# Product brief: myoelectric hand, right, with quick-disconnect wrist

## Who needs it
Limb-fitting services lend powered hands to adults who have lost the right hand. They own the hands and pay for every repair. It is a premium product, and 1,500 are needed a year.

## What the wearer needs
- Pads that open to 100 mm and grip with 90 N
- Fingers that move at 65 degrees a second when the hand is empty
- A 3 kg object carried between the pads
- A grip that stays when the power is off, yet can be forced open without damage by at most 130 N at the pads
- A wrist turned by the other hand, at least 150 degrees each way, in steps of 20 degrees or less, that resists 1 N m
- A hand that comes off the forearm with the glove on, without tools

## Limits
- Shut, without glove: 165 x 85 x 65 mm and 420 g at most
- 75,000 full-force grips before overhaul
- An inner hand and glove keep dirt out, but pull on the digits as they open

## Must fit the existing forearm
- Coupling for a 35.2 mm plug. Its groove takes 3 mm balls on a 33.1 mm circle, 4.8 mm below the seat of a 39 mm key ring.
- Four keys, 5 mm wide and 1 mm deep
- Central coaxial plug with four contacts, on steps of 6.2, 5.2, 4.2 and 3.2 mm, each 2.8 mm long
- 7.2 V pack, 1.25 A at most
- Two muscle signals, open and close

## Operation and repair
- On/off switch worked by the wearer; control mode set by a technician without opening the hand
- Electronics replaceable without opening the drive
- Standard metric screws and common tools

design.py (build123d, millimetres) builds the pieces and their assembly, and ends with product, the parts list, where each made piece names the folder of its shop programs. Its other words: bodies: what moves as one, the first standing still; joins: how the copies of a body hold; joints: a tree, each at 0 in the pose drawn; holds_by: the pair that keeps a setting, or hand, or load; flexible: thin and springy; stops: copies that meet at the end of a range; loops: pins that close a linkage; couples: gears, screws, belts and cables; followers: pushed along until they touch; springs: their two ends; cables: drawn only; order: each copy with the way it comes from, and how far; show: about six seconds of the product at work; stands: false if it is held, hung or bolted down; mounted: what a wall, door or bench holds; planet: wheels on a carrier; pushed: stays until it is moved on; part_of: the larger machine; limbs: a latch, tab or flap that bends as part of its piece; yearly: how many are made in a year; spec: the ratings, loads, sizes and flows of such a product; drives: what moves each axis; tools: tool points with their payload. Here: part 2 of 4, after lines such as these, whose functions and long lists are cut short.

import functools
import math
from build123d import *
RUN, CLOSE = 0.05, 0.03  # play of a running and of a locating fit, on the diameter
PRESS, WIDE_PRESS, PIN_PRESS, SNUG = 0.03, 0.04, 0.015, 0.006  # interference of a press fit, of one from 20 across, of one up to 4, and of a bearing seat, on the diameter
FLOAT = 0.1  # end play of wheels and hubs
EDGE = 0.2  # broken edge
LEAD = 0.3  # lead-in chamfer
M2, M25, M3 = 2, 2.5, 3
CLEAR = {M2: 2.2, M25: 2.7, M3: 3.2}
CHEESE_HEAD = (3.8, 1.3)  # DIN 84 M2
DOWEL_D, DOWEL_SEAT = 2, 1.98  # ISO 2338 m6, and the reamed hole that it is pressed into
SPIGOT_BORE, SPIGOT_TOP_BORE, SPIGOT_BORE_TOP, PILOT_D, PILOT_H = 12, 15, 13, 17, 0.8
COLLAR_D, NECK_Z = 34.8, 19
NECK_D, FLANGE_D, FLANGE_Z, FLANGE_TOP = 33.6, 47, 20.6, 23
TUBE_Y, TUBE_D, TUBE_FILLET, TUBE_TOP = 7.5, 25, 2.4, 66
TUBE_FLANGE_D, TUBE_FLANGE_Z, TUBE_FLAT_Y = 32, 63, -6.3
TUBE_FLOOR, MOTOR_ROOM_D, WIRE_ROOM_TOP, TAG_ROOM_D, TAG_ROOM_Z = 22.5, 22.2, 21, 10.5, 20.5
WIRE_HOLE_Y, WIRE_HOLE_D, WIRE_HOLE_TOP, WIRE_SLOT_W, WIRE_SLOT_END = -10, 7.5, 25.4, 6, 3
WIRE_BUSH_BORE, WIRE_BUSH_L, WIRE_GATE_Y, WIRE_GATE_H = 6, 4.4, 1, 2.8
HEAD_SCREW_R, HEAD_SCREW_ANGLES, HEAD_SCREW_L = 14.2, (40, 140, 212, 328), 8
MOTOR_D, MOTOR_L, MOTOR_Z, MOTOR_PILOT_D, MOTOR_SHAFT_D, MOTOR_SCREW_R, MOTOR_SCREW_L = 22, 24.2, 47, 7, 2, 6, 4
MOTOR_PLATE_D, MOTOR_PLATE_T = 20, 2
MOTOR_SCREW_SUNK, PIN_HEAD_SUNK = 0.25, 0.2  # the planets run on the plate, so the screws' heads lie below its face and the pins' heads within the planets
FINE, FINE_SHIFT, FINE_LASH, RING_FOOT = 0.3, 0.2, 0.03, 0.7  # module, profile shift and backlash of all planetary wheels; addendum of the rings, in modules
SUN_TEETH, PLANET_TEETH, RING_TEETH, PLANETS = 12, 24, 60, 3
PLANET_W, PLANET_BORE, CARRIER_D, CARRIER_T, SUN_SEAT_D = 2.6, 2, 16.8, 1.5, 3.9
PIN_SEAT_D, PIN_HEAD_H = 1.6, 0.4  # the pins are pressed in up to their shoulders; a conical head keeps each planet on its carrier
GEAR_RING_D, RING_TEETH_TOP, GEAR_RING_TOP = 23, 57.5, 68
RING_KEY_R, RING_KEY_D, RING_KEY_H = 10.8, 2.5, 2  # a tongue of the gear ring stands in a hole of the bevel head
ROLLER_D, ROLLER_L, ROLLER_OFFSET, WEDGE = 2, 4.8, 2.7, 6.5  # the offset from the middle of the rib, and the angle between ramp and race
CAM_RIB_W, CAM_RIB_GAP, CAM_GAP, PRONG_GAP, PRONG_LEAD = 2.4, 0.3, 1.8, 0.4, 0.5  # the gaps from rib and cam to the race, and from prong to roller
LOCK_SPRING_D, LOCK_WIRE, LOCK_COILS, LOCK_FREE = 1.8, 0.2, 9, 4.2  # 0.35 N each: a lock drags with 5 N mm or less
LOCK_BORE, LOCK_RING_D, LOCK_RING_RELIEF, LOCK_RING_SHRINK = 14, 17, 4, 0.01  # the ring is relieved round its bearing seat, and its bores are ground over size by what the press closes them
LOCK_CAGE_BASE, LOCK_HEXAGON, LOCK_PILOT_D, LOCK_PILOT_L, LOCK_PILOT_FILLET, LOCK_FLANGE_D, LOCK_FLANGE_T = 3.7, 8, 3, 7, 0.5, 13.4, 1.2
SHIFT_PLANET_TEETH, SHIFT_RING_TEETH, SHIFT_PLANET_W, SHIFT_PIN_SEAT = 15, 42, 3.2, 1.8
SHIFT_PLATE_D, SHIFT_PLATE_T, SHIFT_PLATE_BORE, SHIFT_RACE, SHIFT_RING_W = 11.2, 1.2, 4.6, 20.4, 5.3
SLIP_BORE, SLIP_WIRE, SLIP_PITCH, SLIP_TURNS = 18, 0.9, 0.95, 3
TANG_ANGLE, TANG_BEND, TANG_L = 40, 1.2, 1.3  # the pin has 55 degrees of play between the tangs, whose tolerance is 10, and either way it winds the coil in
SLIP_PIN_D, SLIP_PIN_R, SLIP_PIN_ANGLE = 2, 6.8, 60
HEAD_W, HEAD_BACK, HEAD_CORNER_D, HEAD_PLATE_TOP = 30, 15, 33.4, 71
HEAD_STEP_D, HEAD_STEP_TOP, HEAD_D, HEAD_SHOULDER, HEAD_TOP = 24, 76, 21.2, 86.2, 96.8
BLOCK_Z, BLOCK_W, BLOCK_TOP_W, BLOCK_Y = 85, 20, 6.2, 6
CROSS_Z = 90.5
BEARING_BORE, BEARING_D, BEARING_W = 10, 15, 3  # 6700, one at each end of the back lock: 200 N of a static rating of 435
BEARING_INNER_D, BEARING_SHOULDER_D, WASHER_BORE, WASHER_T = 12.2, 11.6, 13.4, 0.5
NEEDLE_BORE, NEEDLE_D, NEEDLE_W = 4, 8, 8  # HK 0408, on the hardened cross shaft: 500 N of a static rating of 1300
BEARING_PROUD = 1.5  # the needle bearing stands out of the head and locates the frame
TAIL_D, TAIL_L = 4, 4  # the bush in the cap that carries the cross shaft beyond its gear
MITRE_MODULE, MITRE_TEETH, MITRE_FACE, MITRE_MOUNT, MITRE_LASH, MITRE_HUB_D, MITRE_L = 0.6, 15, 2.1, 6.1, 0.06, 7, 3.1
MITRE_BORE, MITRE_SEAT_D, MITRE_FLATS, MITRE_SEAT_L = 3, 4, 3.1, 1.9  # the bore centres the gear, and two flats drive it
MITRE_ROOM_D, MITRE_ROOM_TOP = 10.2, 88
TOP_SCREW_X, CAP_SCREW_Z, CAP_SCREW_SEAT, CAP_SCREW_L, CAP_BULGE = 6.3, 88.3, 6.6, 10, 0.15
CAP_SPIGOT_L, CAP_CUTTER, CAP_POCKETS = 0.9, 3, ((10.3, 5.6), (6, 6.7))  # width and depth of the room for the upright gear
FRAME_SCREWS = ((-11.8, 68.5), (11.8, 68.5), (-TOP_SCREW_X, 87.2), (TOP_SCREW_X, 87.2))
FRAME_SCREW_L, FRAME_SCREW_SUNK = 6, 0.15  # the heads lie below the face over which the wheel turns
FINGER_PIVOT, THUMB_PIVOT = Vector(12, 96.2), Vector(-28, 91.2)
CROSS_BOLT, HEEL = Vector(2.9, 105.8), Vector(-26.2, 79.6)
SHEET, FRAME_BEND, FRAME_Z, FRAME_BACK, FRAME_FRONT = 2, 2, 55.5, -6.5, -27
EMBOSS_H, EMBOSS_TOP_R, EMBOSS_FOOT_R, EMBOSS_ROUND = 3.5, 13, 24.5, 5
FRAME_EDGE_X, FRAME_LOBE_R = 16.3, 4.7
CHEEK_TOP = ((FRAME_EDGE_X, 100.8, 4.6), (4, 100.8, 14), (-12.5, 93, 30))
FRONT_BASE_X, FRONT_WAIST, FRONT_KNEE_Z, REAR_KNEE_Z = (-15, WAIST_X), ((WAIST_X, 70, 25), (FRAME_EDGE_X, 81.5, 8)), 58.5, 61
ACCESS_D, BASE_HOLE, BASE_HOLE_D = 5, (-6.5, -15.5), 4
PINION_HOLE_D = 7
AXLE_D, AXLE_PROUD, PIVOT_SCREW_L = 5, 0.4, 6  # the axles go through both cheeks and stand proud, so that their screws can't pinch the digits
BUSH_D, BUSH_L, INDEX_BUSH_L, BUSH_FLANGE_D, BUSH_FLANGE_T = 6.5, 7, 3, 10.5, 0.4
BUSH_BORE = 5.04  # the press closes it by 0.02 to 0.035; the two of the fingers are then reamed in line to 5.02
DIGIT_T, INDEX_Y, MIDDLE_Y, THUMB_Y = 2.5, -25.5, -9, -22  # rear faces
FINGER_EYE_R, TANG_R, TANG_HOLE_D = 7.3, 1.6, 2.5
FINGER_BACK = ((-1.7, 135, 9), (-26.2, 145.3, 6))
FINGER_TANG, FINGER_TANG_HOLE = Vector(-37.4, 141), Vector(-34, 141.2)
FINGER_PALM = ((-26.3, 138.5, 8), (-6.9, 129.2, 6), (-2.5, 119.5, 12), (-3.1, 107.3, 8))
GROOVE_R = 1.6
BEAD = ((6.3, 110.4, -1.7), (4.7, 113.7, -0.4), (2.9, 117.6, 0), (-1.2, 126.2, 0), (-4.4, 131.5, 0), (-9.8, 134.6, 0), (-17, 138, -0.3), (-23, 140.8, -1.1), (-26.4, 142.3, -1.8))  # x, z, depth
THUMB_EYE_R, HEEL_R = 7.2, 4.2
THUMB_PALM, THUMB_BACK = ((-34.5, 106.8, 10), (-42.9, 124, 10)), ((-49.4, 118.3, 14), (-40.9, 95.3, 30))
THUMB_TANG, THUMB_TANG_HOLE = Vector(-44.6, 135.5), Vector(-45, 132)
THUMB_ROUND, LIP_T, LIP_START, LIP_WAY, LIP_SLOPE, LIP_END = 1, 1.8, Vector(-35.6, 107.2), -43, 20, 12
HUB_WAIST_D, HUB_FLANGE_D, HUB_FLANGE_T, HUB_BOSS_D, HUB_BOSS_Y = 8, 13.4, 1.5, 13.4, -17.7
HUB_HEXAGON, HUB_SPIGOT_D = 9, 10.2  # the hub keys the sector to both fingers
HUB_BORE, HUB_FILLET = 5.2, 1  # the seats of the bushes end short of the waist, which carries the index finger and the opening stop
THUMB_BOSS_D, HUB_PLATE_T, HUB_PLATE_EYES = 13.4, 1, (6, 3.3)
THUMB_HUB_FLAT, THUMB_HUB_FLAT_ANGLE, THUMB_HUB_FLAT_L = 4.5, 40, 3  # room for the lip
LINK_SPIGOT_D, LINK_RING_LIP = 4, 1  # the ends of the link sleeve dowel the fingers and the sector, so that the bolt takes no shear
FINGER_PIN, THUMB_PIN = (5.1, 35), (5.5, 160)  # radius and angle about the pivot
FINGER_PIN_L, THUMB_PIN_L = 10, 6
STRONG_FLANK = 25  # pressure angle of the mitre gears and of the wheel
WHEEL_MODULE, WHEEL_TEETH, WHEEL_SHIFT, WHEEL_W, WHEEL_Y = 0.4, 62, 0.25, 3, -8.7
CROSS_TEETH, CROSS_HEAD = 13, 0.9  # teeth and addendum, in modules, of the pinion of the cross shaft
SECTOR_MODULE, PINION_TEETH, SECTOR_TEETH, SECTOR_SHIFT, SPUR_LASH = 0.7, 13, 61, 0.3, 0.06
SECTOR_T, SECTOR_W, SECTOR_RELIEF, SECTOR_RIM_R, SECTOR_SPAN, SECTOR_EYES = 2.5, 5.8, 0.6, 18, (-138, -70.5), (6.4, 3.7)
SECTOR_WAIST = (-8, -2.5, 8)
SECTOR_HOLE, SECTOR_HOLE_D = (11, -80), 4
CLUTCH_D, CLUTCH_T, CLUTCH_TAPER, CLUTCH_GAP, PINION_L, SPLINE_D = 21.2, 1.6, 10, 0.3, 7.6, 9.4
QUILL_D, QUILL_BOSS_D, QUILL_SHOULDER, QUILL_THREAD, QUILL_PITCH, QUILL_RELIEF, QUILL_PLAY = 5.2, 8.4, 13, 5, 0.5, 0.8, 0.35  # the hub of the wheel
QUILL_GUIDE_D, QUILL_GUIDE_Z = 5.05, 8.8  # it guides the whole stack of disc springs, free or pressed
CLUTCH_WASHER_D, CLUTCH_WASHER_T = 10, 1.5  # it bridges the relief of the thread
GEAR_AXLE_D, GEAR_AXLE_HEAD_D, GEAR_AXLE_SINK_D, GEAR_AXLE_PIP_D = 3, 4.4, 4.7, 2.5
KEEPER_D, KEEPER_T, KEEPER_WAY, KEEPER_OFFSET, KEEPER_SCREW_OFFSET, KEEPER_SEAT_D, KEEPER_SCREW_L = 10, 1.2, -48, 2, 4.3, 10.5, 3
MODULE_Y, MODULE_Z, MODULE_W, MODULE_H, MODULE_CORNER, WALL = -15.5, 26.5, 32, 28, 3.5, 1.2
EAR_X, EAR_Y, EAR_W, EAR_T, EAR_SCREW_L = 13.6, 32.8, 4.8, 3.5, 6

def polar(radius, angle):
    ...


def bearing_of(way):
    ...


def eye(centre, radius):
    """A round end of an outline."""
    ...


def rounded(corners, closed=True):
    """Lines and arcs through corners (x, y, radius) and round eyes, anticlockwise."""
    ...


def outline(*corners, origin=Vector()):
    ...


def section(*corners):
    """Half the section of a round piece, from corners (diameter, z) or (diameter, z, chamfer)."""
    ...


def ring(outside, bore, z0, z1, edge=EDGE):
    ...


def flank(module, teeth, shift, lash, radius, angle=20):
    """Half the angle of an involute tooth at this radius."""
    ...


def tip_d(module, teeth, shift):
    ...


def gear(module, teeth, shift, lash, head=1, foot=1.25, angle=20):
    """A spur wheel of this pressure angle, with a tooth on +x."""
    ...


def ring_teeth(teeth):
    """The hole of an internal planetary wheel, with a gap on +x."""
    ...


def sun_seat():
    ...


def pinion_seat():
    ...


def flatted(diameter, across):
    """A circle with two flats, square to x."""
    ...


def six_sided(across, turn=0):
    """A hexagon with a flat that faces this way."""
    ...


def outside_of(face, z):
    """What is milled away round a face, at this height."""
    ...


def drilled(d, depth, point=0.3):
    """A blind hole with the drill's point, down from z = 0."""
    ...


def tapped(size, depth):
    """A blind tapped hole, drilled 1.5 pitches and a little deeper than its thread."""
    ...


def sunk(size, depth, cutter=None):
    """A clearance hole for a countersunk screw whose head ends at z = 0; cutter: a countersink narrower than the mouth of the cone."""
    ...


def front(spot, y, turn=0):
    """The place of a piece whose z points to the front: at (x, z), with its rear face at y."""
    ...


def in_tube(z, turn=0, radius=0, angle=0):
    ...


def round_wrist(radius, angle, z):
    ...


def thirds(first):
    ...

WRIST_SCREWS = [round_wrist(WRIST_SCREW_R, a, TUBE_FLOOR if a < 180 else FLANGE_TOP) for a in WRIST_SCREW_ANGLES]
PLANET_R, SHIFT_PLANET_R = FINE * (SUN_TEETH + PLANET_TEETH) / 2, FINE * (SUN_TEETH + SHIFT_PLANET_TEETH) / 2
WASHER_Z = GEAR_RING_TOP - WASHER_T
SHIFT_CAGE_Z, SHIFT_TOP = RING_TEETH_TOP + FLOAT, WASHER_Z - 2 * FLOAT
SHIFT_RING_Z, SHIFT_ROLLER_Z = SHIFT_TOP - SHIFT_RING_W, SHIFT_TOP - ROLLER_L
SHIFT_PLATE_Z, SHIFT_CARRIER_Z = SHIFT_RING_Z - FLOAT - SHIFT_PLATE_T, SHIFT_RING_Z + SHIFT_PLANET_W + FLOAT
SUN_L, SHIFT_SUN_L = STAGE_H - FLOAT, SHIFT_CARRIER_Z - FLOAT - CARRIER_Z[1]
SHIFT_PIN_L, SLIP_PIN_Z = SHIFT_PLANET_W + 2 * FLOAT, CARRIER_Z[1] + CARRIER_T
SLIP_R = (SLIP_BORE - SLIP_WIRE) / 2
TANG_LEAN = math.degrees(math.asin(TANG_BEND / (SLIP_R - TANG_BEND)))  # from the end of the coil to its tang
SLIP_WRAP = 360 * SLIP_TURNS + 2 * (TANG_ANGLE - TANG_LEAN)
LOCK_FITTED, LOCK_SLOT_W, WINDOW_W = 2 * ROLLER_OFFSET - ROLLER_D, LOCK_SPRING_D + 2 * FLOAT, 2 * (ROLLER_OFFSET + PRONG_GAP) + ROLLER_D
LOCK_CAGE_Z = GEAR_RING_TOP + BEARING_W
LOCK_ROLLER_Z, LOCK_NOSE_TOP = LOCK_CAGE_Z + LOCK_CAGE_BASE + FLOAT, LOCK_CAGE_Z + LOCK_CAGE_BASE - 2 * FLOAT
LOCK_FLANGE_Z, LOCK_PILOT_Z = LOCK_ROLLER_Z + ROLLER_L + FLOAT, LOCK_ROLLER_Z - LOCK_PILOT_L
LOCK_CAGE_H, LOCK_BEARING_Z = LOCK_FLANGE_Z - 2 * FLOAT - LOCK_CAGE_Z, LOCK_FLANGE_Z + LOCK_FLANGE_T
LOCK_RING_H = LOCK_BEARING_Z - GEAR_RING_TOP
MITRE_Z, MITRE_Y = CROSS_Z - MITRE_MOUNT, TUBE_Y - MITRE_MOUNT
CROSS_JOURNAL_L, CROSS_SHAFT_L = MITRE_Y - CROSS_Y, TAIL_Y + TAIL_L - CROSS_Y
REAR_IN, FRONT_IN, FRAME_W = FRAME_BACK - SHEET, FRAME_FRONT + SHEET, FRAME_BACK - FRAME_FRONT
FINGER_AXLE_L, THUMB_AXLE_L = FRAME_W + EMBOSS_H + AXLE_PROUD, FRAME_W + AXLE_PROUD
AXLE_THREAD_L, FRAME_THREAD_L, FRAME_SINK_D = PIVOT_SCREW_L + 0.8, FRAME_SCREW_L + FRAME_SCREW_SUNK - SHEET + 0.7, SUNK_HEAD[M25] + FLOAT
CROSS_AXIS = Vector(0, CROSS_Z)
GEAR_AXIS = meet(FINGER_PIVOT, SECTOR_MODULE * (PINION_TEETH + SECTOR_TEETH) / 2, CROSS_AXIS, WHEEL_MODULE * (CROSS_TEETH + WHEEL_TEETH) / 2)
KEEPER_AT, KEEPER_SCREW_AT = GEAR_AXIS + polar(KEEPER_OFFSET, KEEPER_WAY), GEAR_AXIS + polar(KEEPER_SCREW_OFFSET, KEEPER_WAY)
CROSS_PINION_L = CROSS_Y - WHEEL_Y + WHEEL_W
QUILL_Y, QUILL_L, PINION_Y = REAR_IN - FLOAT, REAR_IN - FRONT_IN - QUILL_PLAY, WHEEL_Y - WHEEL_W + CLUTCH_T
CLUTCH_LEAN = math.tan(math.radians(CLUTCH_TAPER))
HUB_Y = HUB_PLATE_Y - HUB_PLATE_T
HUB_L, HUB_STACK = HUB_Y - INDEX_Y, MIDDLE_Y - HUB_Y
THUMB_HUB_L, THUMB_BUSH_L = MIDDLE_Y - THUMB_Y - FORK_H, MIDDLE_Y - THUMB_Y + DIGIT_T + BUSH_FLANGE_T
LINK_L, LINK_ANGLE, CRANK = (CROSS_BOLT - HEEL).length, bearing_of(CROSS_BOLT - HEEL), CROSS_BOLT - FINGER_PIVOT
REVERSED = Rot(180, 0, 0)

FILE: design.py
# ---------------------------------------------------------------- chassis
def make_chassis():
    with BuildPart() as part:
        revolve(section((0, WIRE_ROOM_TOP), (PILOT_D, WIRE_ROOM_TOP), (PILOT_D, NECK_Z, LEAD), (NECK_D, NECK_Z), (NECK_D, FLANGE_Z, 0.6), (FLANGE_D, FLANGE_Z, EDGE), (FLANGE_D, FLANGE_TOP), (0, FLANGE_TOP)), Axis.Z)
        with Locations(in_tube(FLANGE_TOP)):
            Cylinder(TUBE_D / 2, TUBE_FLANGE_Z - FLANGE_TOP, align=(Align.CENTER, Align.CENTER, Align.MIN))
        fillet([e for e in part.edges().filter_by(GeomType.CIRCLE).filter_by_position(Axis.Z, FLANGE_TOP, FLANGE_TOP) if e.radius < TUBE_D / 2 + 1], TUBE_FILLET)
        with Locations(in_tube(TUBE_FLANGE_Z)):
            Cylinder(TUBE_FLANGE_D / 2, TUBE_TOP - TUBE_FLANGE_Z, align=(Align.CENTER, Align.CENTER, Align.MIN))
        with Locations((0, TUBE_FLAT_Y, TUBE_FLANGE_Z)):
            Box(TUBE_FLANGE_D, TUBE_D, TUBE_D, align=(Align.CENTER, Align.MAX, Align.MIN), mode=Mode.SUBTRACT)
        bore = section((0, TAG_ROOM_Z), (TAG_ROOM_D, TAG_ROOM_Z), (TAG_ROOM_D, TUBE_FLOOR), (MOTOR_ROOM_D, TUBE_FLOOR), (MOTOR_ROOM_D, MOTOR_Z), (GEAR_RING_D, MOTOR_Z), (GEAR_RING_D, TUBE_TOP, LEAD),
                       (TUBE_D, TUBE_TOP), (0, TUBE_TOP + 1))
        revolve(in_tube(0) * bore, Axis((0, TUBE_Y, 0), (0, 0, 1)), mode=Mode.SUBTRACT)
        with BuildSketch():
            with Locations((0, WIRE_HOLE_Y)):
                Circle(WIRE_HOLE_D / 2)
            SlotCenterPoint((0, (WIRE_HOLE_Y + WIRE_SLOT_END) / 2), (0, WIRE_SLOT_END), WIRE_SLOT_W)
        extrude(amount=WIRE_HOLE_TOP, mode=Mode.SUBTRACT)
        with Locations(WRIST_SCREWS):
            add(sunk(M2, FLANGE_TOP - NECK_Z), mode=Mode.SUBTRACT)
        with Locations([in_tube(TUBE_TOP, 0, HEAD_SCREW_R, a) for a in HEAD_SCREW_ANGLES]):
            Hole(M2 / 2, TUBE_TOP - TUBE_FLANGE_Z)
    return part.part


def make_wire_bush():
    """It goes on over the plugs and stands on the collar of the spigot; the leads enter by the gate in its foot."""
    seat = WIRE_HOLE_D + 2 * PRESS
    with BuildPart() as part:
        revolve(section((WIRE_BUSH_BORE, 0), (seat, 0, LEAD), (seat, WIRE_BUSH_L, EDGE), (WIRE_BUSH_BORE, WIRE_BUSH_L, EDGE)), Axis.Z)
        with Locations((0, WIRE_GATE_Y)):
            Box(2 * seat, seat, 2 * WIRE_GATE_H, align=(Align.CENTER, Align.MIN, Align.CENTER), mode=Mode.SUBTRACT)
    return part.part


# ---------------------------------------------------------------- planetary stages
def make_motor_plate():
    with BuildPart() as part:
        revolve(ring(MOTOR_PLATE_D + WIDE_PRESS, MOTOR_PILOT_D, 0, MOTOR_PLATE_T), Axis.Z)
        with Locations((0, 0, MOTOR_PLATE_T - MOTOR_SCREW_SUNK)), PolarLocations(MOTOR_SCREW_R, 3, start_angle=60):
            add(sunk(M2, MOTOR_PLATE_T), mode=Mode.SUBTRACT)
    return part.part


def gear_ring_section():
    """Up to the top of its tongue."""
    teeth, top = RING_TEETH_TOP - MOTOR_Z, GEAR_RING_TOP + RING_KEY_H - MOTOR_Z
    return section((MOTOR_PLATE_D, 0, EDGE), (GEAR_RING_D - RUN, 0, EDGE), (GEAR_RING_D - RUN, top), (SHIFT_RACE, top), (SHIFT_RACE, teeth), (CARRIER_D, teeth), (CARRIER_D, MOTOR_PLATE_T), (MOTOR_PLATE_D, MOTOR_PLATE_T))


def tongue_outline():
    return Pos(0, RING_KEY_R) * Face(Wire.make_circle((RING_KEY_D - FLOAT) / 2))


@functools.cache
def make_gear_ring():
    """Its teeth serve both fixed stages, and its upper bore is the race of the two-speed unit."""
    with BuildPart() as part:
        revolve(gear_ring_section(), Axis.Z)
        extrude(ring_teeth(RING_TEETH), RING_TEETH_TOP - MOTOR_Z, dir=(0, 0, 1), mode=Mode.SUBTRACT)
        extrude(outside_of(tongue_outline(), WASHER_Z - RUN - MOTOR_Z), 2 * RING_KEY_H, dir=(0, 0, 1), mode=Mode.SUBTRACT)
    return part.part


def fine_wheel(teeth, shift, blank):
    """Teeth hobbed into a turned blank, whose chamfers lead them into mesh."""
    with BuildPart() as part:
        revolve(blank, Axis.Z)
        extrude(gear(FINE, teeth, shift, FINE_LASH, head=1.05), SHIFT_SUN_L, dir=(0, 0, 1), mode=Mode.INTERSECT)
    return part.part


def make_motor_pinion():
    tip, bore = tip_d(FINE, SUN_TEETH, FINE_SHIFT), MOTOR_SHAFT_D + RUN
    return fine_wheel(SUN_TEETH, FINE_SHIFT, section((bore, 0), (tip, 0), (tip, PLANET_W, LEAD), (bore, PLANET_W)))


def sun_wheel(length):
    """Its teeth key it in its carrier, up to a shoulder."""
    tip = tip_d(FINE, SUN_TEETH, FINE_SHIFT)
    return fine_wheel(SUN_TEETH, FINE_SHIFT, section((0, 0), (SUN_SEAT_D, 0, EDGE), (SUN_SEAT_D, CARRIER_T), (tip, CARRIER_T), (tip, length, LEAD), (0, length)))


def make_sun():
    return sun_wheel(SUN_L)


def make_shift_sun():
    return sun_wheel(SHIFT_SUN_L)


def planet_wheel(teeth, width, sink):
    tip = tip_d(FINE, teeth, -FINE_SHIFT)
    return fine_wheel(teeth, -FINE_SHIFT, section((PLANET_BORE, 0, sink), (tip, 0, LEAD), (tip, width), (PLANET_BORE, width)))


def make_planet():
    return planet_wheel(PLANET_TEETH, PLANET_W, PIN_HEAD_SUNK + PIN_HEAD_H + RUN)


def make_shift_planet():
    return planet_wheel(SHIFT_PLANET_TEETH, SHIFT_PLANET_W, LEAD)


def make_planet_pin():
    journal, seat, shoulder = PLANET_BORE - RUN, PIN_SEAT_D + PIN_PRESS, PLANET_W + FLOAT
    end = shoulder + CARRIER_T - FLOAT
    with BuildPart() as part:
        revolve(section((0, PIN_HEAD_SUNK), (journal + 2 * PIN_HEAD_H, PIN_HEAD_SUNK), (journal, PIN_HEAD_SUNK + PIN_HEAD_H), (journal, shoulder), (seat, shoulder), (seat, end, EDGE), (0, end)), Axis.Z)
    return part.part


def make_shift_pin():
    """Its shoulders set the distance between the shift plate and the shift carrier."""
    journal, seat, low, high = PLANET_BORE - RUN, PIN_SEAT_D + PIN_PRESS, FLOAT - SHIFT_PLATE_T, SHIFT_PIN_L + SHIFT_PIN_SEAT
    with BuildPart() as part:
        revolve(section((0, low), (seat, low, EDGE), (seat, 0), (journal, 0), (journal, SHIFT_PIN_L), (seat, SHIFT_PIN_L), (seat, high, EDGE), (0, high)), Axis.Z)
    return part.part


def make_carrier():
    with BuildPart() as part:
        Cylinder(CARRIER_D / 2, CARRIER_T, align=(Align.CENTER, Align.CENTER, Align.MIN))
        extrude(sun_seat(), CARRIER_T, dir=(0, 0, 1), mode=Mode.SUBTRACT)
        with Locations([*(polar(PLANET_R, a) for a in thirds(0)), polar(SLIP_PIN_R, SLIP_PIN_ANGLE)]):
            Hole(PIN_SEAT_D / 2)
    return part.part


def make_shift_plate():
    with BuildPart() as part:
        revolve(ring(SHIFT_PLATE_D, SHIFT_PLATE_BORE, 0, SHIFT_PLATE_T, 0), Axis.Z)
        with PolarLocations(SHIFT_PLANET_R, PLANETS):
            Hole(PIN_SEAT_D / 2)
    return part.part


def make_slip_pin():
    seat, foot, top = PIN_SEAT_D + PIN_PRESS, FLOAT - CARRIER_T, SHIFT_RING_Z - SLIP_PIN_Z - 3 * FLOAT
    with BuildPart() as part:
        revolve(section((0, foot), (seat, foot, EDGE), (seat, 0), (SLIP_PIN_D, 0), (SLIP_PIN_D, top), (0, top)), Axis.Z)
    return part.part

def make_slip_spring():
    """Its ends overlap about +x, where the pin stands between the tangs."""
    coil = Edge.make_helix(SLIP_PITCH, SLIP_PITCH * SLIP_WRAP / 360, SLIP_R).rotate(Axis.Z, TANG_LEAN - TANG_ANGLE)
    with BuildPart() as part:
        with BuildLine() as wire:
            add(coil)
            for end, way, angle in ((coil @ 0, -(coil % 0), -TANG_ANGLE), (coil @ 1, coil % 1, TANG_ANGLE)):
                inward = polar(1, angle + 180)
                knee = end + (way + inward) * TANG_BEND * math.tan(math.radians(45 + TANG_LEAN / 2))
                TangentArc(end, knee, tangent=way)
                Line(knee, knee + inward * TANG_L)
        path = wire.wire()
        with BuildSketch(Plane(path @ 0, z_dir=path % 0)):
            Circle(SLIP_WIRE / 2)
        sweep(path=path)
    return part.part


def shift_carrier_section():
    shoulder, neck, top = (z - SHIFT_CARRIER_Z for z in (GEAR_RING_TOP, LOCK_CAGE_Z - FLOAT, LOCK_NOSE_TOP))
    seat, corners = BEARING_BORE + SNUG, 1.16 * LOCK_HEXAGON
    return section((LOCK_PILOT_D, 0), (BEARING_SHOULDER_D, 0, EDGE), (BEARING_SHOULDER_D, shoulder), (seat, shoulder), (seat, neck, EDGE), (corners, neck), (corners, top, 2 * LEAD), (LOCK_PILOT_D, top, LEAD))


def make_shift_carrier():
    """It hangs in the lower bearing; its hexagon drives the cage of the back lock, and its bore steadies the foot of the lock shaft."""
    with BuildPart() as part:
        revolve(shift_carrier_section(), Axis.Z)
        extrude(outside_of(six_sided(LOCK_HEXAGON - RUN), LOCK_CAGE_Z - FLOAT - SHIFT_CARRIER_Z), LOCK_CAGE_BASE, dir=(0, 0, 1), mode=Mode.SUBTRACT)
        with Locations(REVERSED), PolarLocations(SHIFT_PLANET_R, PLANETS):
            add(drilled(PIN_SEAT_D, SHIFT_PIN_SEAT + 0.5), mode=Mode.SUBTRACT)
    return part.part


# ---------------------------------------------------------------- roller locks, each with a rib on +x
def roller_spot(race, side=1):
    """The centre of a wedged roller."""
    return Vector(math.sqrt((race - ROLLER_D) ** 2 / 4 - ROLLER_OFFSET**2), side * ROLLER_OFFSET)


def ramp(race):
    """The way that the ramp under that roller faces, and its distance from the axis."""
    return bearing_of(roller_spot(race)) - WEDGE, (race - ROLLER_D) / 2 * math.cos(math.radians(WEDGE)) - ROLLER_D / 2


def cam_d(race):
    return race - 2 * CAM_GAP


def cam_outline(race, stock=0):
    """stock: left on the ramps."""
    (way, height), body, top, half = ramp(race), cam_d(race) / 2, race / 2 - CAM_RIB_GAP, CAM_RIB_W / 2
    foot = (height + stock - polar(half, way).Y) / polar(1, way).X
    crest, end = Vector(math.sqrt(top**2 - half**2), half), polar(body, way + math.degrees(math.acos((height + stock) / body)))
    side = [Edge.make_tangent_arc((top, 0), (0, 1), crest), *rounded([(crest.X, half), (foot, half, ROLLER_D / 2), (end.X, end.Y)], closed=False).edges(),
            Edge.make_three_point_arc(end, polar(body, (bearing_of(end) + 60) / 2), polar(body, 60))]
    return Face(Wire([edge.rotate(Axis.Z, a) for a in thirds(0) for one_side in side for edge in (one_side, one_side.mirror(Plane.XZ))]))


def slot_floor(race):
    """The spring lies a little outside the middle of its rollers, clear of the ramps."""
    return roller_spot(race).X - LOCK_SPRING_D / 2 + 2 * FLOAT


def spring_slots(race, roller_z):
    """One through each rib, at half the height of the rollers."""
    slot = Pos(slot_floor(race), -race / 2, roller_z + (ROLLER_L - LOCK_SLOT_W) / 2) * Solid.make_box(race, race, LOCK_SLOT_W)
    return [Rot(0, 0, a) * slot for a in thirds(0)]


def cage_windows(race, floor, top, lead=0):
    """One for each rib with its rollers; lead: the chamfer that points the prongs."""
    side = [(WINDOW_W / 2, floor), (WINDOW_W / 2, top - lead), (WINDOW_W / 2 + lead + 1, top + 1)]
    window = Solid.extrude(Plane.YZ * outline(*side, *((-y, z) for y, z in side[::-1])), (race, 0, 0))
    return [Rot(0, 0, a) * window for a in thirds(0)]


def make_lock_spring():
    with BuildPart() as part:
        revolve(ring(LOCK_SPRING_D, LOCK_SPRING_D - 2 * LOCK_WIRE, 0, LOCK_FITTED, 0), Axis.Z)
    return part.part


@functools.cache
def make_shift_ring():
    """The ring of the third stage and the cam of its lock; the ribs stand on the floors of the cage's windows."""
    ribs = SHIFT_ROLLER_Z - SHIFT_RING_Z
    with BuildPart() as part:
        extrude(cam_outline(SHIFT_RACE), SHIFT_RING_W, dir=(0, 0, 1))
        revolve(ring(SHIFT_RACE, cam_d(SHIFT_RACE), 0, ribs, 0), Axis.Z, mode=Mode.SUBTRACT)
        add(spring_slots(SHIFT_RACE, ribs), mode=Mode.SUBTRACT)
        extrude(ring_teeth(SHIFT_RING_TEETH), SHIFT_RING_W, dir=(0, 0, 1), mode=Mode.SUBTRACT)
    return part.part


def shift_cage_section():
    outside, bore, drum, top = SHIFT_RACE - FLOAT, cam_d(SHIFT_RACE) + 3 * FLOAT, SHIFT_RING_Z - SHIFT_CAGE_Z, SHIFT_TOP - SHIFT_CAGE_Z
    return section((SLIP_BORE, 0, EDGE), (outside, 0, EDGE), (outside, top, EDGE), (bore, top), (bore, drum), (SLIP_BORE, drum))


def make_shift_cage():
    """Its skirt is the drum of the slip spring."""
    with BuildPart() as part:
        revolve(shift_cage_section(), Axis.Z)
        add(cage_windows(SHIFT_RACE, SHIFT_ROLLER_Z - FLOAT - SHIFT_CAGE_Z, SHIFT_TOP - SHIFT_CAGE_Z), mode=Mode.SUBTRACT)
    return part.part


# ---------------------------------------------------------------- back lock and bevel stage
def lock_cage_section():
    outside, bore = LOCK_BORE - 2 * FLOAT, cam_d(LOCK_BORE) + 3 * FLOAT
    return section((0, 0), (BEARING_SHOULDER_D, 0), (BEARING_SHOULDER_D, LEAD), (outside, LEAD), (outside, LOCK_CAGE_H, LEAD), (bore, LOCK_CAGE_H), (bore, LOCK_CAGE_BASE), (0, LOCK_CAGE_BASE))


def make_lock_cage():
    """It stands on the inner ring of the lower bearing; its pointed prongs find their way between the rollers."""
    with BuildPart() as part:
        revolve(lock_cage_section(), Axis.Z)
        extrude(six_sided(LOCK_HEXAGON), LOCK_CAGE_BASE, dir=(0, 0, 1), mode=Mode.SUBTRACT)
        add(cage_windows(LOCK_BORE, LOCK_CAGE_BASE, LOCK_CAGE_H, PRONG_LEAD), mode=Mode.SUBTRACT)
    return part.part


def make_lock_ring():
    """Its foot is the seat of the lower bearing, and its top carries the upper one."""
    seat, foot, race, bearing = LOCK_RING_D + PRESS, LOCK_RING_D - FLOAT, LOCK_BORE + LOCK_RING_SHRINK, BEARING_D + LOCK_RING_SHRINK
    with BuildPart() as part:
        revolve(section((bearing, 0, LEAD), (foot, 0, EDGE), (foot, LOCK_RING_RELIEF), (seat, LOCK_RING_RELIEF), (seat, LOCK_RING_H, LEAD), (race, LOCK_RING_H), (race, BEARING_W, EDGE), (bearing, BEARING_W)), Axis.Z)
    return part.part


def lock_shaft_section():
    cam, flange, seat, mitre = (z - LOCK_PILOT_Z for z in (LOCK_ROLLER_Z, LOCK_FLANGE_Z, LOCK_BEARING_Z, MITRE_Z))
    pilot, journal, neck, nose = LOCK_PILOT_D - CLOSE, BEARING_BORE + SNUG, seat + BEARING_W - FLOAT, MITRE_BORE - CLOSE
    half = section((0, 0), (pilot, 0, LEAD), (pilot, cam), (LOCK_FLANGE_D, cam), (LOCK_FLANGE_D, seat - LEAD), (BEARING_SHOULDER_D, seat - LEAD), (BEARING_SHOULDER_D, seat), (journal, seat), (journal, neck, LEAD),
                   (MITRE_SEAT_D, neck), (MITRE_SEAT_D, mitre + MITRE_SEAT_L), (nose, mitre + MITRE_SEAT_L), (nose, mitre + MITRE_L, EDGE), (0, mitre + MITRE_L))
    return half.fillet_2d(LOCK_PILOT_FILLET, half.vertices().sort_by_distance((pilot / 2, 0, cam))[:1])


def make_lock_shaft():
    """The cam of the back lock; its flange keeps the rollers down."""
    with BuildPart() as part:
        revolve(lock_shaft_section(), Axis.Z)
        extrude(outside_of(cam_outline(LOCK_BORE), 0), LOCK_FLANGE_Z - LOCK_PILOT_Z, dir=(0, 0, 1), mode=Mode.SUBTRACT)
        add(spring_slots(LOCK_BORE, LOCK_PILOT_L), mode=Mode.SUBTRACT)
        extrude(outside_of(flatted(2 * MITRE_SEAT_D, MITRE_FLATS), MITRE_Z - FLOAT - LOCK_PILOT_Z), MITRE_L, dir=(0, 0, 1), mode=Mode.SUBTRACT)
    return part.part


def make_gear_shim():
    """It takes the thrust of the upright gear into the bearing."""
    with BuildPart() as part:
        revolve(ring(BEARING_SHOULDER_D, MITRE_SEAT_D + 2 * FLOAT, 0, MITRE_Z - LOCK_BEARING_Z - BEARING_W, 0), Axis.Z)
    return part.part


def mitre_cone(height, share=1):
    """(diameter, z) on a cone square to the pitch cone, this far above the pitch circle; share: of the cone distance."""
    pitch_r, step = MITRE_MODULE * MITRE_TEETH / 2, height / math.sqrt(2)
    return 2 * (pitch_r + step) * share, MITRE_MOUNT - (pitch_r - step) * share


def make_mitre_gear(stock=0):
    """stock: left in the bore and on the back of the hub."""
    virtual, toe = MITRE_TEETH * math.sqrt(2), 1 - MITRE_FACE * math.sqrt(2) / (MITRE_MODULE * MITRE_TEETH)
    heights = [MITRE_MODULE * h for h in (-1.25, 0, 1.1)]

    def gap(z):
        """A tooth gap, carried along the rays from the apex to the height z."""
        sides = []
        for side in (-1, 1):
            spots = [(mitre_cone(h), flank(MITRE_MODULE, virtual, 0, MITRE_LASH, MITRE_MODULE * virtual / 2 + h, STRONG_FLANK) * math.sqrt(2)) for h in heights]
            sides.append([polar(d / 2 * (MITRE_MOUNT - z) / (MITRE_MOUNT - at), side * (180 / MITRE_TEETH - a)) + Vector(0, 0, z) for (d, at), a in spots])
        return Wire([Edge.make_three_point_arc(*sides[0]), Edge.make_line(sides[0][2], sides[1][2]), Edge.make_three_point_arc(*sides[1][::-1]), Edge.make_line(sides[1][0], sides[0][0])])

    back, under = mitre_cone(-1.6 * MITRE_MODULE), -1.25 * MITRE_MODULE - FLOAT
    nose = mitre_cone(under, (MITRE_MOUNT - MITRE_L) / (MITRE_MOUNT - mitre_cone(under)[1]))
    with BuildPart() as part:
        revolve(section((0, -stock), (MITRE_HUB_D, -stock), (MITRE_HUB_D, back[1]), back, mitre_cone(MITRE_MODULE), mitre_cone(MITRE_MODULE, toe), mitre_cone(under, toe), nose, (0, MITRE_L)), Axis.Z)
        with PolarLocations(0, MITRE_TEETH, start_angle=180 / MITRE_TEETH):
            add(Solid.make_loft([gap(0.5), gap(4)], ruled=True), mode=Mode.SUBTRACT)
        extrude(flatted(MITRE_SEAT_D + FLOAT, MITRE_FLATS + FLOAT), MITRE_SEAT_L, dir=(0, 0, 1), both=True, mode=Mode.SUBTRACT)
        Hole(MITRE_BORE / 2 - stock)
    return part.part


def make_cross_shaft():
    """The needles run on its journal, and its tail runs in the bush of the cap."""
    shoulder, tail = -CROSS_JOURNAL_L - MITRE_SEAT_L, MITRE_BORE - CLOSE
    with BuildPart() as part:
        extrude(gear(WHEEL_MODULE, CROSS_TEETH, WHEEL_SHIFT, SPUR_LASH, head=CROSS_HEAD, angle=STRONG_FLANK), CROSS_PINION_L, dir=(0, 0, 1))
        revolve(section((0, 0), (0, -CROSS_SHAFT_L), (tail, -CROSS_SHAFT_L, LEAD), (tail, shoulder), (NEEDLE_BORE, shoulder), (NEEDLE_BORE, 0)), Axis.Z)
        extrude(outside_of(flatted(2 * MITRE_SEAT_D, MITRE_FLATS), FLOAT - CROSS_JOURNAL_L), MITRE_L, dir=(0, 0, -1), mode=Mode.SUBTRACT)
    return part.part


def make_bearing_washer():
    """It lies on the gear ring, round the tongue; it keeps the rollers down and carries the lower bearing."""
    with BuildPart() as part:
        revolve(ring(GEAR_RING_D - 2 * FLOAT, WASHER_BORE, 0, WASHER_T, 0), Axis.Z)
        with Locations((0, SHIFT_RACE / 2 - 3 * FLOAT)):
            Box(RING_KEY_D + 3 * FLOAT, RING_KEY_D, 4 * WASHER_T, align=(Align.CENTER, Align.MIN, Align.CENTER), mode=Mode.SUBTRACT)
    return part.part


def make_bearing_spacer():
    """It holds the needle bearing in a bore that passes the gear, and its end takes the gear's thrust."""
    seat, length, floor, bore = MITRE_ROOM_D - CLOSE, MITRE_Y - RUN - FRAME_BACK, NEEDLE_W - BEARING_PROUD, NEEDLE_BORE + 5 * FLOAT
    with BuildPart() as part:
        revolve(section((NEEDLE_D - PRESS, 0, LEAD), (seat, 0), (seat, length, LEAD), (bore, length), (bore, floor), (NEEDLE_D - PRESS, floor)), Axis.Z)
    return part.part


def make_tail_bush():
    with BuildPart() as part:
        revolve(section((MITRE_BORE, 0, EDGE), (TAIL_D - CLOSE, 0), (TAIL_D - CLOSE, TAIL_L, EDGE), (MITRE_BORE, TAIL_L)), Axis.Z)
    return part.part


def head_plate_outline():
    with BuildSketch() as plate:
        Rectangle(HEAD_W, 2 * HEAD_BACK)
        Circle(HEAD_CORNER_D / 2, mode=Mode.INTERSECT)
        split(bisect_by=Plane.XZ, keep=Keep.BOTTOM)
        Rectangle(HEAD_W, TUBE_Y - FRAME_BACK, align=(Align.CENTER, Align.MAX))
    return plate.face()


def block_outline(low):
    """The trapezoid of the bevel head and its cap, as (x, height above the shoulder)."""
    high = HEAD_TOP - HEAD_SHOULDER
    base = [(BLOCK_W / 2, low)] * (low < 0)
    return [*base, (BLOCK_W / 2, 0), (BLOCK_TOP_W / 2, high), (-BLOCK_TOP_W / 2, high), (-BLOCK_W / 2, 0), *((-x, z) for x, z in base)]


def make_bevel_head():
    """Built about the tube's axis, on the face that lies on the tube."""
    plate, step, shoulder, pilot, seat, shim, roof, cross = (z - TUBE_TOP for z in (HEAD_PLATE_TOP, HEAD_STEP_TOP, HEAD_SHOULDER, GEAR_RING_TOP, LOCK_BEARING_Z, MITRE_Z + 2 * FLOAT, MITRE_ROOM_TOP, CROSS_Z))
    fore, back = FRAME_BACK - TUBE_Y, BLOCK_Y - TUBE_Y
    with BuildPart() as part:
        extrude(head_plate_outline(), plate, dir=(0, 0, 1))
        revolve(section((0, plate), (HEAD_STEP_D, plate), (HEAD_STEP_D, step), (HEAD_D, step), (HEAD_D, shoulder), (0, shoulder)), Axis.Z)
        extrude(front((0, shoulder), back) * outline(*block_outline(BLOCK_Z - HEAD_SHOULDER)), back - fore, dir=(0, -1, 0))
        revolve(section((0, -1), (HEAD_STEP_D + 1, 0), (GEAR_RING_D, 0, LEAD), (GEAR_RING_D, pilot), (LOCK_RING_D, pilot, LEAD), (LOCK_RING_D, seat), (BEARING_D, seat, EDGE),
                        (BEARING_D, seat + BEARING_W), (WASHER_BORE, seat + BEARING_W), (WASHER_BORE, shim), (MITRE_ROOM_D, shim), (MITRE_ROOM_D, roof), (0, roof)), Axis.Z, mode=Mode.SUBTRACT)
        with Locations(front((0, cross), fore)):
            Hole(MITRE_ROOM_D / 2, back - fore)
        with Locations([front((x, z - TUBE_TOP), fore) for x, z in FRAME_SCREWS]):
            add(tapped(M25, FRAME_THREAD_L), mode=Mode.SUBTRACT)
        with Locations([Pos(x, back, CAP_SCREW_Z - TUBE_TOP) * Rot(-90, 0, 0) for x in (-TOP_SCREW_X, TOP_SCREW_X)]):
            add(tapped(M2, CAP_SCREW_L - CAP_SCREW_SEAT + 0.6), mode=Mode.SUBTRACT)
        with Locations([polar(HEAD_SCREW_R, a) for a in HEAD_SCREW_ANGLES]):
            Hole(CLEAR[M2] / 2, plate)
        with Locations(Pos(0, RING_KEY_R) * REVERSED):
            Hole(RING_KEY_D / 2, pilot + RING_KEY_H + 2 * FLOAT)
    return part.part


def cap_seat_outline(side):
    """The open corner in which the head of one of the cap's screws lies."""
    room = CHEESE_HEAD[0] / 2 + LEAD
    x, y = side * (TOP_SCREW_X - room), CAP_SCREW_Z - HEAD_SHOULDER + room
    return outline(*[(x, y, room), (x, -HEAD_D), (side * HEAD_D, -HEAD_D), (side * HEAD_D, y)][::side])


def cap_dome():
    """Half the section of the dome, whose centre lies on the axis of the tube."""
    radius, equator = HEAD_D / 2 + CAP_BULGE, TUBE_Y - BLOCK_Y
    with BuildSketch(Plane.XZ) as half:
        with BuildLine():
            Polyline((0, equator + radius), (0, 0), (radius, 0), (radius, equator))
            CenterArc((0, equator), radius, 0, 90)
        make_face()
    return half.sketch.face()


def make_bevel_cap():
    """Built on its joint face: y is the height above the head's shoulder, z points to the rear. Its spigot puts the tail bush in line with the head's bore."""
    axis = (0, CROSS_Z - HEAD_SHOULDER)
    with BuildPart() as part:
        revolve(Rot(0, 0, -90) * cap_dome(), Axis.Z)
        extrude(outline(*block_outline(0)), HEAD_D, dir=(0, 0, 1), mode=Mode.INTERSECT)
        with Locations(axis):
            Cylinder((MITRE_ROOM_D - CLOSE) / 2, CAP_SPIGOT_L, align=(Align.CENTER, Align.CENTER, Align.MAX))
            Hole(TAIL_D / 2, TAIL_L - CAP_SPIGOT_L)
            Hole((TAIL_D + MITRE_BORE) / 4, TAIL_L - CAP_SPIGOT_L + 0.5)
        for width, depth in CAP_POCKETS:
            with BuildSketch(Plane.XY.offset(depth)):
                with Locations((0, MITRE_ROOM_TOP - HEAD_SHOULDER - CAP_CUTTER / 2)):
                    SlotOverall(width, CAP_CUTTER)
            extrude(amount=-HEAD_D, mode=Mode.SUBTRACT)
        with Locations([(x, CAP_SCREW_Z - HEAD_SHOULDER) for x in (-TOP_SCREW_X, TOP_SCREW_X)]):
            Hole(CLEAR[M2] / 2)
        for side in (-1, 1):
            extrude(Pos(0, 0, CAP_SCREW_SEAT) * cap_seat_outline(side), HEAD_D, dir=(0, 0, 1), mode=Mode.SUBTRACT)
    return part.part


# ---------------------------------------------------------------- frame
FRAME_ORIGIN = Vector(0, FRAME_Z)


def cheek_outline(rear):
    left, right = (-FRAME_EDGE_X, FRAME_EDGE_X) if rear else FRONT_BASE_X
    waist, knee = ((), REAR_KNEE_Z) if rear else (FRONT_WAIST, FRONT_KNEE_Z)
    return outline((left, FRAME_Z), (right, FRAME_Z), *waist, *CHEEK_TOP, eye(THUMB_PIVOT, FRAME_LOBE_R), (left, knee, 4), origin=FRAME_ORIGIN)


def base_outline():
    """The base between the two bends, as (x, distance from the rear face)."""
    near, far = FRAME_BEND + SHEET, FRAME_W - FRAME_BEND - SHEET
    return outline((-FRAME_EDGE_X, near), (FRAME_EDGE_X, near), (FRONT_BASE_X[1], far), (FRONT_BASE_X[0], far))


def frame_room(inset, reach=80):
    """All that lies inside the frame's outer face (inset 0) or its inner face (inset SHEET)."""
    radius, face = FRAME_BEND + SHEET - inset, FRAME_W - inset
    slip = inset * math.tan(math.atan2(EMBOSS_H, EMBOSS_FOOT_R - EMBOSS_TOP_R) / 2)
    with BuildPart() as part:
        trough = outline((inset, inset, radius), (face, inset, radius), (face, reach), (inset, reach))
        extrude(Plane((reach / 2, 0, 0), x_dir=(0, 0, 1), z_dir=(-1, 0, 0)) * trough, 1.25 * reach, dir=(-1, 0, 0))
        dish = outline((0, face - 1), (EMBOSS_FOOT_R + 3, face - 1), (EMBOSS_FOOT_R + 3, face), (EMBOSS_FOOT_R - slip, face, EMBOSS_ROUND + inset),
                       (EMBOSS_TOP_R - slip, face + EMBOSS_H, EMBOSS_ROUND + SHEET - inset), (0, face + EMBOSS_H))
        centre = FINGER_PIVOT - FRAME_ORIGIN
        half = Pos(centre) * Rot(90, 0, 0) * dish
        revolve(half, Axis(centre, (0, 0, -1)), 180)
        for side in (half, half.mirror(Plane.YZ.offset(centre.X))):
            extrude(side, reach - centre.Y, dir=(0, 1, 0))
    return part.part


@functools.cache
def make_frame():
    """A U of sheet: y up from its base, z forward from its rear face."""
    bend = FRAME_BEND + SHEET
    with BuildPart() as trim:
        extrude(Pos(0, 0, -1) * cheek_outline(True), bend + 1, dir=(0, 0, 1))
        extrude(Pos(0, 0, FRAME_W - bend) * cheek_outline(False), bend + EMBOSS_H + 1, dir=(0, 0, 1))
        extrude(Rot(90, 0, 0) * base_outline(), bend, dir=(0, 1, 0))
    on = lambda spot, z: Vector(*tuple(spot)[:2], z) - FRAME_ORIGIN
    with BuildPart() as part:
        add(frame_room(0))
        add(frame_room(SHEET), mode=Mode.SUBTRACT)
        add(trim.part, mode=Mode.INTERSECT)
        for spots, d in (((FINGER_PIVOT, THUMB_PIVOT), AXLE_D), ((GEAR_AXIS,), GEAR_AXLE_D)):
            with Locations([on(spot, 0) for spot in spots]):
                Hole(d / 2)
        # rear cheek
        for spots, d in (((CROSS_AXIS,), PINION_HOLE_D), ([(x, MODULE_Z + EAR_Y) for x in (-EAR_X, EAR_X)], M25)):
            with Locations([on(spot, 0) for spot in spots]):
                Hole(d / 2, bend)
        with Locations(on(CROSS_AXIS, 0)):
            Hole((NEEDLE_D + CLOSE) / 2, BEARING_PROUD + RUN)
        with Locations([on(spot, SHEET - FRAME_SCREW_SUNK) for spot in FRAME_SCREWS]):
            add(sunk(M25, SHEET, FRAME_SINK_D), mode=Mode.SUBTRACT)
        # front cheek: countersink and driver reach the screws through three holes, and the fourth past the edge
        for spots, d in (((FRAME_SCREWS[0], *FRAME_SCREWS[2:]), ACCESS_D), ((KEEPER_SCREW_AT,), M25)):
            with Locations([on(spot, FRAME_W) for spot in spots]):
                Hole(d / 2, 2 * EMBOSS_H)
        with Locations(on(KEEPER_AT, FRAME_W)):
            Cylinder(KEEPER_SEAT_D / 2, EMBOSS_H, align=(Align.CENTER, Align.CENTER, Align.MIN), mode=Mode.SUBTRACT)
        with Locations(Pos(BASE_HOLE[0], 0, FRAME_BACK - BASE_HOLE[1]) * Rot(90, 0, 0)):
            Hole(BASE_HOLE_D / 2, bend)
    return part.part


def make_keeper():
    with BuildPart() as part:
        revolve(section((0, 0), (KEEPER_D, 0), (KEEPER_D, KEEPER_T, EDGE), (0, KEEPER_T)), Axis.Z)
        with Locations((-KEEPER_OFFSET, 0, KEEPER_T)):
            CounterSinkHole((GEAR_AXLE_D + 2 * RUN) / 2, GEAR_AXLE_SINK_D / 2, counter_sink_angle=90)
        with Locations((KEEPER_SCREW_OFFSET - KEEPER_OFFSET, 0)):
            Hole(CLEAR[M25] / 2)
    return part.part


def make_gear_axle():
    top, shank = FRAME_W + KEEPER_T, GEAR_AXLE_D - CLOSE
    cone = [(d, top - (GEAR_AXLE_SINK_D - d) / 2) for d in (shank, GEAR_AXLE_HEAD_D)]
    with BuildPart() as part:
        revolve(section((0, FLOAT), (shank, FLOAT, LEAD), *cone, (GEAR_AXLE_HEAD_D, top), (GEAR_AXLE_PIP_D, top), (GEAR_AXLE_PIP_D, top + 0.5, EDGE), (0, top + 0.5)), Axis.Z)
    return part.part


# ---------------------------------------------------------------- wheel, pinion and slip clutch
def clutch_cone(depth):
    """The diameter of the cone, this far below the face of the wheel."""
    return CLUTCH_D - 2 * depth * CLUTCH_LEAN


def wheel_section():
    """The wheel with its hub and its hollow cone, from the end that runs against the rear cheek; the rim reaches to the tips of the teeth."""
    rear, neck, hub, tip = QUILL_Y - WHEEL_Y, QUILL_THREAD - 1.4 * QUILL_PITCH, QUILL_D - RUN, tip_d(WHEEL_MODULE, WHEEL_TEETH, -WHEEL_SHIFT)
    face, depth, run_out = rear + WHEEL_W, CLUTCH_T + CLUTCH_GAP, QUILL_SHOULDER + QUILL_RELIEF
    return section((GEAR_AXLE_D, 0), (QUILL_BOSS_D, 0), (QUILL_BOSS_D, rear), (tip, rear), (tip, face), (CLUTCH_D, face), (clutch_cone(depth), face - depth), (hub, face - depth), (hub, QUILL_GUIDE_Z),
                   (QUILL_GUIDE_D, QUILL_GUIDE_Z + LEAD), (QUILL_GUIDE_D, QUILL_SHOULDER), (neck, QUILL_SHOULDER), (neck, run_out), (QUILL_THREAD, run_out), (QUILL_THREAD, QUILL_L, LEAD), (GEAR_AXLE_D, QUILL_L))


def make_wheel():
    with BuildPart() as part:
        revolve(wheel_section(), Axis.Z)
        extrude(gear(WHEEL_MODULE, WHEEL_TEETH, -WHEEL_SHIFT, SPUR_LASH, head=1.05, angle=STRONG_FLANK), QUILL_L, dir=(0, 0, 1), mode=Mode.INTERSECT)
    return part.part


def make_pinion():
    """The stubs of its teeth key the cone, and their shoulders press it home."""
    tip = tip_d(SECTOR_MODULE, PINION_TEETH, SECTOR_SHIFT)
    with BuildPart() as part:
        revolve(section((QUILL_D, 0), (SPLINE_D, 0, EDGE), (SPLINE_D, CLUTCH_T), (tip, CLUTCH_T), (tip, PINION_L), (QUILL_D, PINION_L)), Axis.Z)
        extrude(gear(SECTOR_MODULE, PINION_TEETH, SECTOR_SHIFT, SPUR_LASH, head=1.05), PINION_L, dir=(0, 0, 1), mode=Mode.INTERSECT)
    return part.part


def make_clutch_disc():
    with BuildPart() as part:
        revolve(section((0, 0), (clutch_cone(CLUTCH_T), 0), (CLUTCH_D, CLUTCH_T), (0, CLUTCH_T)), Axis.Z)
        extrude(pinion_seat(), CLUTCH_T, dir=(0, 0, 1), mode=Mode.SUBTRACT)
    return part.part

def make_clutch_washer():
    with BuildPart() as part:
        revolve(ring(CLUTCH_WASHER_D, QUILL_D, 0, CLUTCH_WASHER_T, 0), Axis.Z)
    return part.part


# ---------------------------------------------------------------- digits, each built about its pivot
def sector_outline():
    """The blank of the sector, out to the tips of its teeth."""
    tip = tip_d(SECTOR_MODULE, SECTOR_TEETH, -SECTOR_SHIFT) / 2
    first, middle, last = (polar(tip, a) for a in (SECTOR_SPAN[0], sum(SECTOR_SPAN) / 2, SECTOR_SPAN[1]))
    arm = outline((last.X, last.Y), eye(Vector(), SECTOR_EYES[0]), eye(CRANK, SECTOR_EYES[1]), SECTOR_WAIST, (first.X, first.Y))
    return (arm + Face(Wire([Edge.make_three_point_arc(first, middle, last), Edge.make_line(last, first)]))).face()


def hub_seat(play=0):
    """The hexagon of the finger hub, with a flat toward the bow's pin."""
    return six_sided(HUB_HEXAGON + play, FINGER_PIN[1])


def sector_boss_outline():
    """What lies on the middle finger; the rest of that face is relieved to pass the wheel."""
    return outline(eye(Vector(), SECTOR_EYES[0]), eye(CRANK, SECTOR_EYES[1]))


def make_sector():
    with BuildPart() as part:
        extrude(Pos(0, 0, SECTOR_RELIEF) * sector_outline(), SECTOR_W - SECTOR_RELIEF, dir=(0, 0, 1))
        extrude(sector_boss_outline(), SECTOR_RELIEF, dir=(0, 0, 1))
        with Locations((0, 0, SECTOR_T)):
            Cylinder(SECTOR_RIM_R, SECTOR_W, align=(Align.CENTER, Align.CENTER, Align.MIN), mode=Mode.SUBTRACT)
        extrude(gear(SECTOR_MODULE, SECTOR_TEETH, -SECTOR_SHIFT, SPUR_LASH, head=1.05), SECTOR_W, dir=(0, 0, 1), mode=Mode.INTERSECT)
        extrude(hub_seat(), SECTOR_T, dir=(0, 0, 1), mode=Mode.SUBTRACT)
        for spot, d in ((CRANK, LINK_SPIGOT_D), (polar(*SECTOR_HOLE), SECTOR_HOLE_D)):
            with Locations(spot):
                Hole(d / 2)
    return part.part


def make_hub_plate():
    with BuildPart() as part:
        extrude(outline(eye(Vector(), HUB_PLATE_EYES[0]), eye(CRANK, HUB_PLATE_EYES[1])), HUB_PLATE_T, dir=(0, 0, 1))
        Hole(HUB_SPIGOT_D / 2 + FLOAT)
        with Locations(CRANK):
            Hole(LINK_SPIGOT_D / 2 + FLOAT)
    return part.part


def finger_hub_section():
    boss, flange, rear, fore = HUB_Y - HUB_BOSS_Y, HUB_L - HUB_FLANGE_T, EDGE - HUB_STACK, HUB_L + DIGIT_T - EDGE
    rear_seat, fore_seat = BUSH_L + FLOAT - HUB_STACK, HUB_L + DIGIT_T - INDEX_BUSH_L - FLOAT
    return section((BUSH_D, rear, EDGE), (HUB_SPIGOT_D, rear, LEAD), (HUB_SPIGOT_D, 0), (HUB_BOSS_D, 0, EDGE), (HUB_BOSS_D, boss), (HUB_WAIST_D, boss), (HUB_WAIST_D, flange), (HUB_FLANGE_D, flange),
                   (HUB_FLANGE_D, HUB_L, EDGE), (HUB_SPIGOT_D, HUB_L), (HUB_SPIGOT_D, fore, LEAD), (BUSH_D, fore, EDGE), (BUSH_D, fore_seat), (HUB_BORE, fore_seat), (HUB_BORE, rear_seat), (BUSH_D, rear_seat))


def make_finger_hub():
    with BuildPart() as part:
        revolve(finger_hub_section(), Axis.Z)
        fillet(part.edges().filter_by(GeomType.CIRCLE).filter_by(lambda edge: math.isclose(edge.radius, HUB_WAIST_D / 2)), HUB_FILLET)
        for z, way in ((0, -1), (HUB_L, 1)):
            extrude(outside_of(hub_seat(PRESS), z), HUB_STACK, dir=(0, 0, way), mode=Mode.SUBTRACT)
        with Locations(round_wrist(*FINGER_PIN, HUB_L)):
            Hole((DOWEL_D + RUN) / 2, FINGER_PIN_L + FLOAT)
    return part.part


def make_thumb_hub():
    """Its face keeps the bow from sliding back off the thumb pin."""
    with BuildPart() as part:
        revolve(ring(THUMB_BOSS_D, BUSH_D, 0, THUMB_HUB_L), Axis.Z)
        with Locations(round_wrist(THUMB_HUB_FLAT, THUMB_HUB_FLAT_ANGLE, THUMB_HUB_L) * Rot(0, 0, THUMB_HUB_FLAT_ANGLE)):
            Box(THUMB_BOSS_D, THUMB_BOSS_D, 2 * THUMB_HUB_FLAT_L, align=(Align.MIN, Align.CENTER, Align.CENTER), mode=Mode.SUBTRACT)
    return part.part


def flanged_bush(length):
    with BuildPart() as part:
        revolve(section((BUSH_BORE, -length, EDGE), (BUSH_D + PRESS, -length, LEAD), (BUSH_D + PRESS, 0), (BUSH_FLANGE_D, 0), (BUSH_FLANGE_D, BUSH_FLANGE_T), (BUSH_BORE, BUSH_FLANGE_T)), Axis.Z)
    return part.part


def make_pivot_bush():
    return flanged_bush(BUSH_L)


def make_index_bush():
    return flanged_bush(INDEX_BUSH_L)


def make_thumb_bush():
    return flanged_bush(THUMB_BUSH_L)


def axle(length):
    """It is pressed into the rear cheek, and slides in the front one."""
    seat, shank = AXLE_D + PRESS, AXLE_D - CLOSE
    with BuildPart() as part:
        revolve(section((0, 0), (seat, 0, EDGE), (seat, SHEET - EDGE), (shank, SHEET), (shank, length, LEAD), (0, length)), Axis.Z)
        with Locations(Pos(0, 0, length), REVERSED):
            add(tapped(M3, AXLE_THREAD_L), mode=Mode.SUBTRACT)
    return part.part


def make_finger_axle():
    return axle(FINGER_AXLE_L)


def make_thumb_axle():
    return axle(THUMB_AXLE_L)


def finger_outline():
    return outline(eye(FINGER_PIVOT, FINGER_EYE_R), *FINGER_BACK, eye(FINGER_TANG, TANG_R), *FINGER_PALM, origin=FINGER_PIVOT)


def bead(radius):
    """The pressed bead of a finger: its crown is one thickness round its groove."""
    with BuildPart() as part:
        with BuildLine():
            path = Spline(*(Vector(*point) - FINGER_PIVOT for point in BEAD))
        with BuildSketch(Plane(path @ 0, x_dir=(path % 0).cross(Vector(0, 0, -1)).cross(path % 0), z_dir=path % 0)):
            Circle(radius)
        sweep()
    return part.part


@functools.cache
def make_finger():
    with BuildPart() as crown:
        add(bead(GROOVE_R + DIGIT_T))
        extrude(Pos(0, 0, DIGIT_T) * finger_outline(), DIGIT_T, dir=(0, 0, 1), mode=Mode.INTERSECT)
    with BuildPart() as part:
        extrude(finger_outline(), DIGIT_T, dir=(0, 0, 1))
        add(crown.part)
        add(bead(GROOVE_R), mode=Mode.SUBTRACT)
        extrude(hub_seat(), DIGIT_T, dir=(0, 0, 1), mode=Mode.SUBTRACT)
        for spot, d in ((CRANK, LINK_SPIGOT_D), (FINGER_TANG_HOLE - FINGER_PIVOT, TANG_HOLE_D)):
            with Locations(spot):
                Hole(d / 2)
    return part.part


def thumb_outline():
    return outline(eye(HEEL, HEEL_R), eye(THUMB_PIVOT, THUMB_EYE_R), *THUMB_PALM, eye(THUMB_TANG, TANG_R), *THUMB_BACK, origin=THUMB_PIVOT)


PALM_WAY = Vector(*THUMB_PALM[0][:2]) - THUMB_PIVOT
LIP_NORMAL = bearing_of(PALM_WAY) - math.degrees(math.acos(THUMB_EYE_R / PALM_WAY.length))


def lip_outline():
    """The strip of the thumb's inner edge that carries the guard lip."""
    start, end, inner = LIP_START - THUMB_PIVOT, polar(2 * THUMB_EYE_R, LIP_END), THUMB_EYE_R - LIP_T
    far = polar(inner, LIP_NORMAL) + polar(start.length, LIP_NORMAL + 90)
    zone = Face(Wire([Edge.make_line(end, polar(inner, LIP_END)), Edge.make_three_point_arc(*(polar(inner, a) for a in (LIP_END, (LIP_END + LIP_NORMAL) / 2, LIP_NORMAL))),
                      Edge.make_line(polar(inner, LIP_NORMAL), far), Edge.make_line(far, far + polar(THUMB_EYE_R, LIP_NORMAL)), Edge.make_line(far + polar(THUMB_EYE_R, LIP_NORMAL), end)]))
    return (zone & thumb_outline()).face()
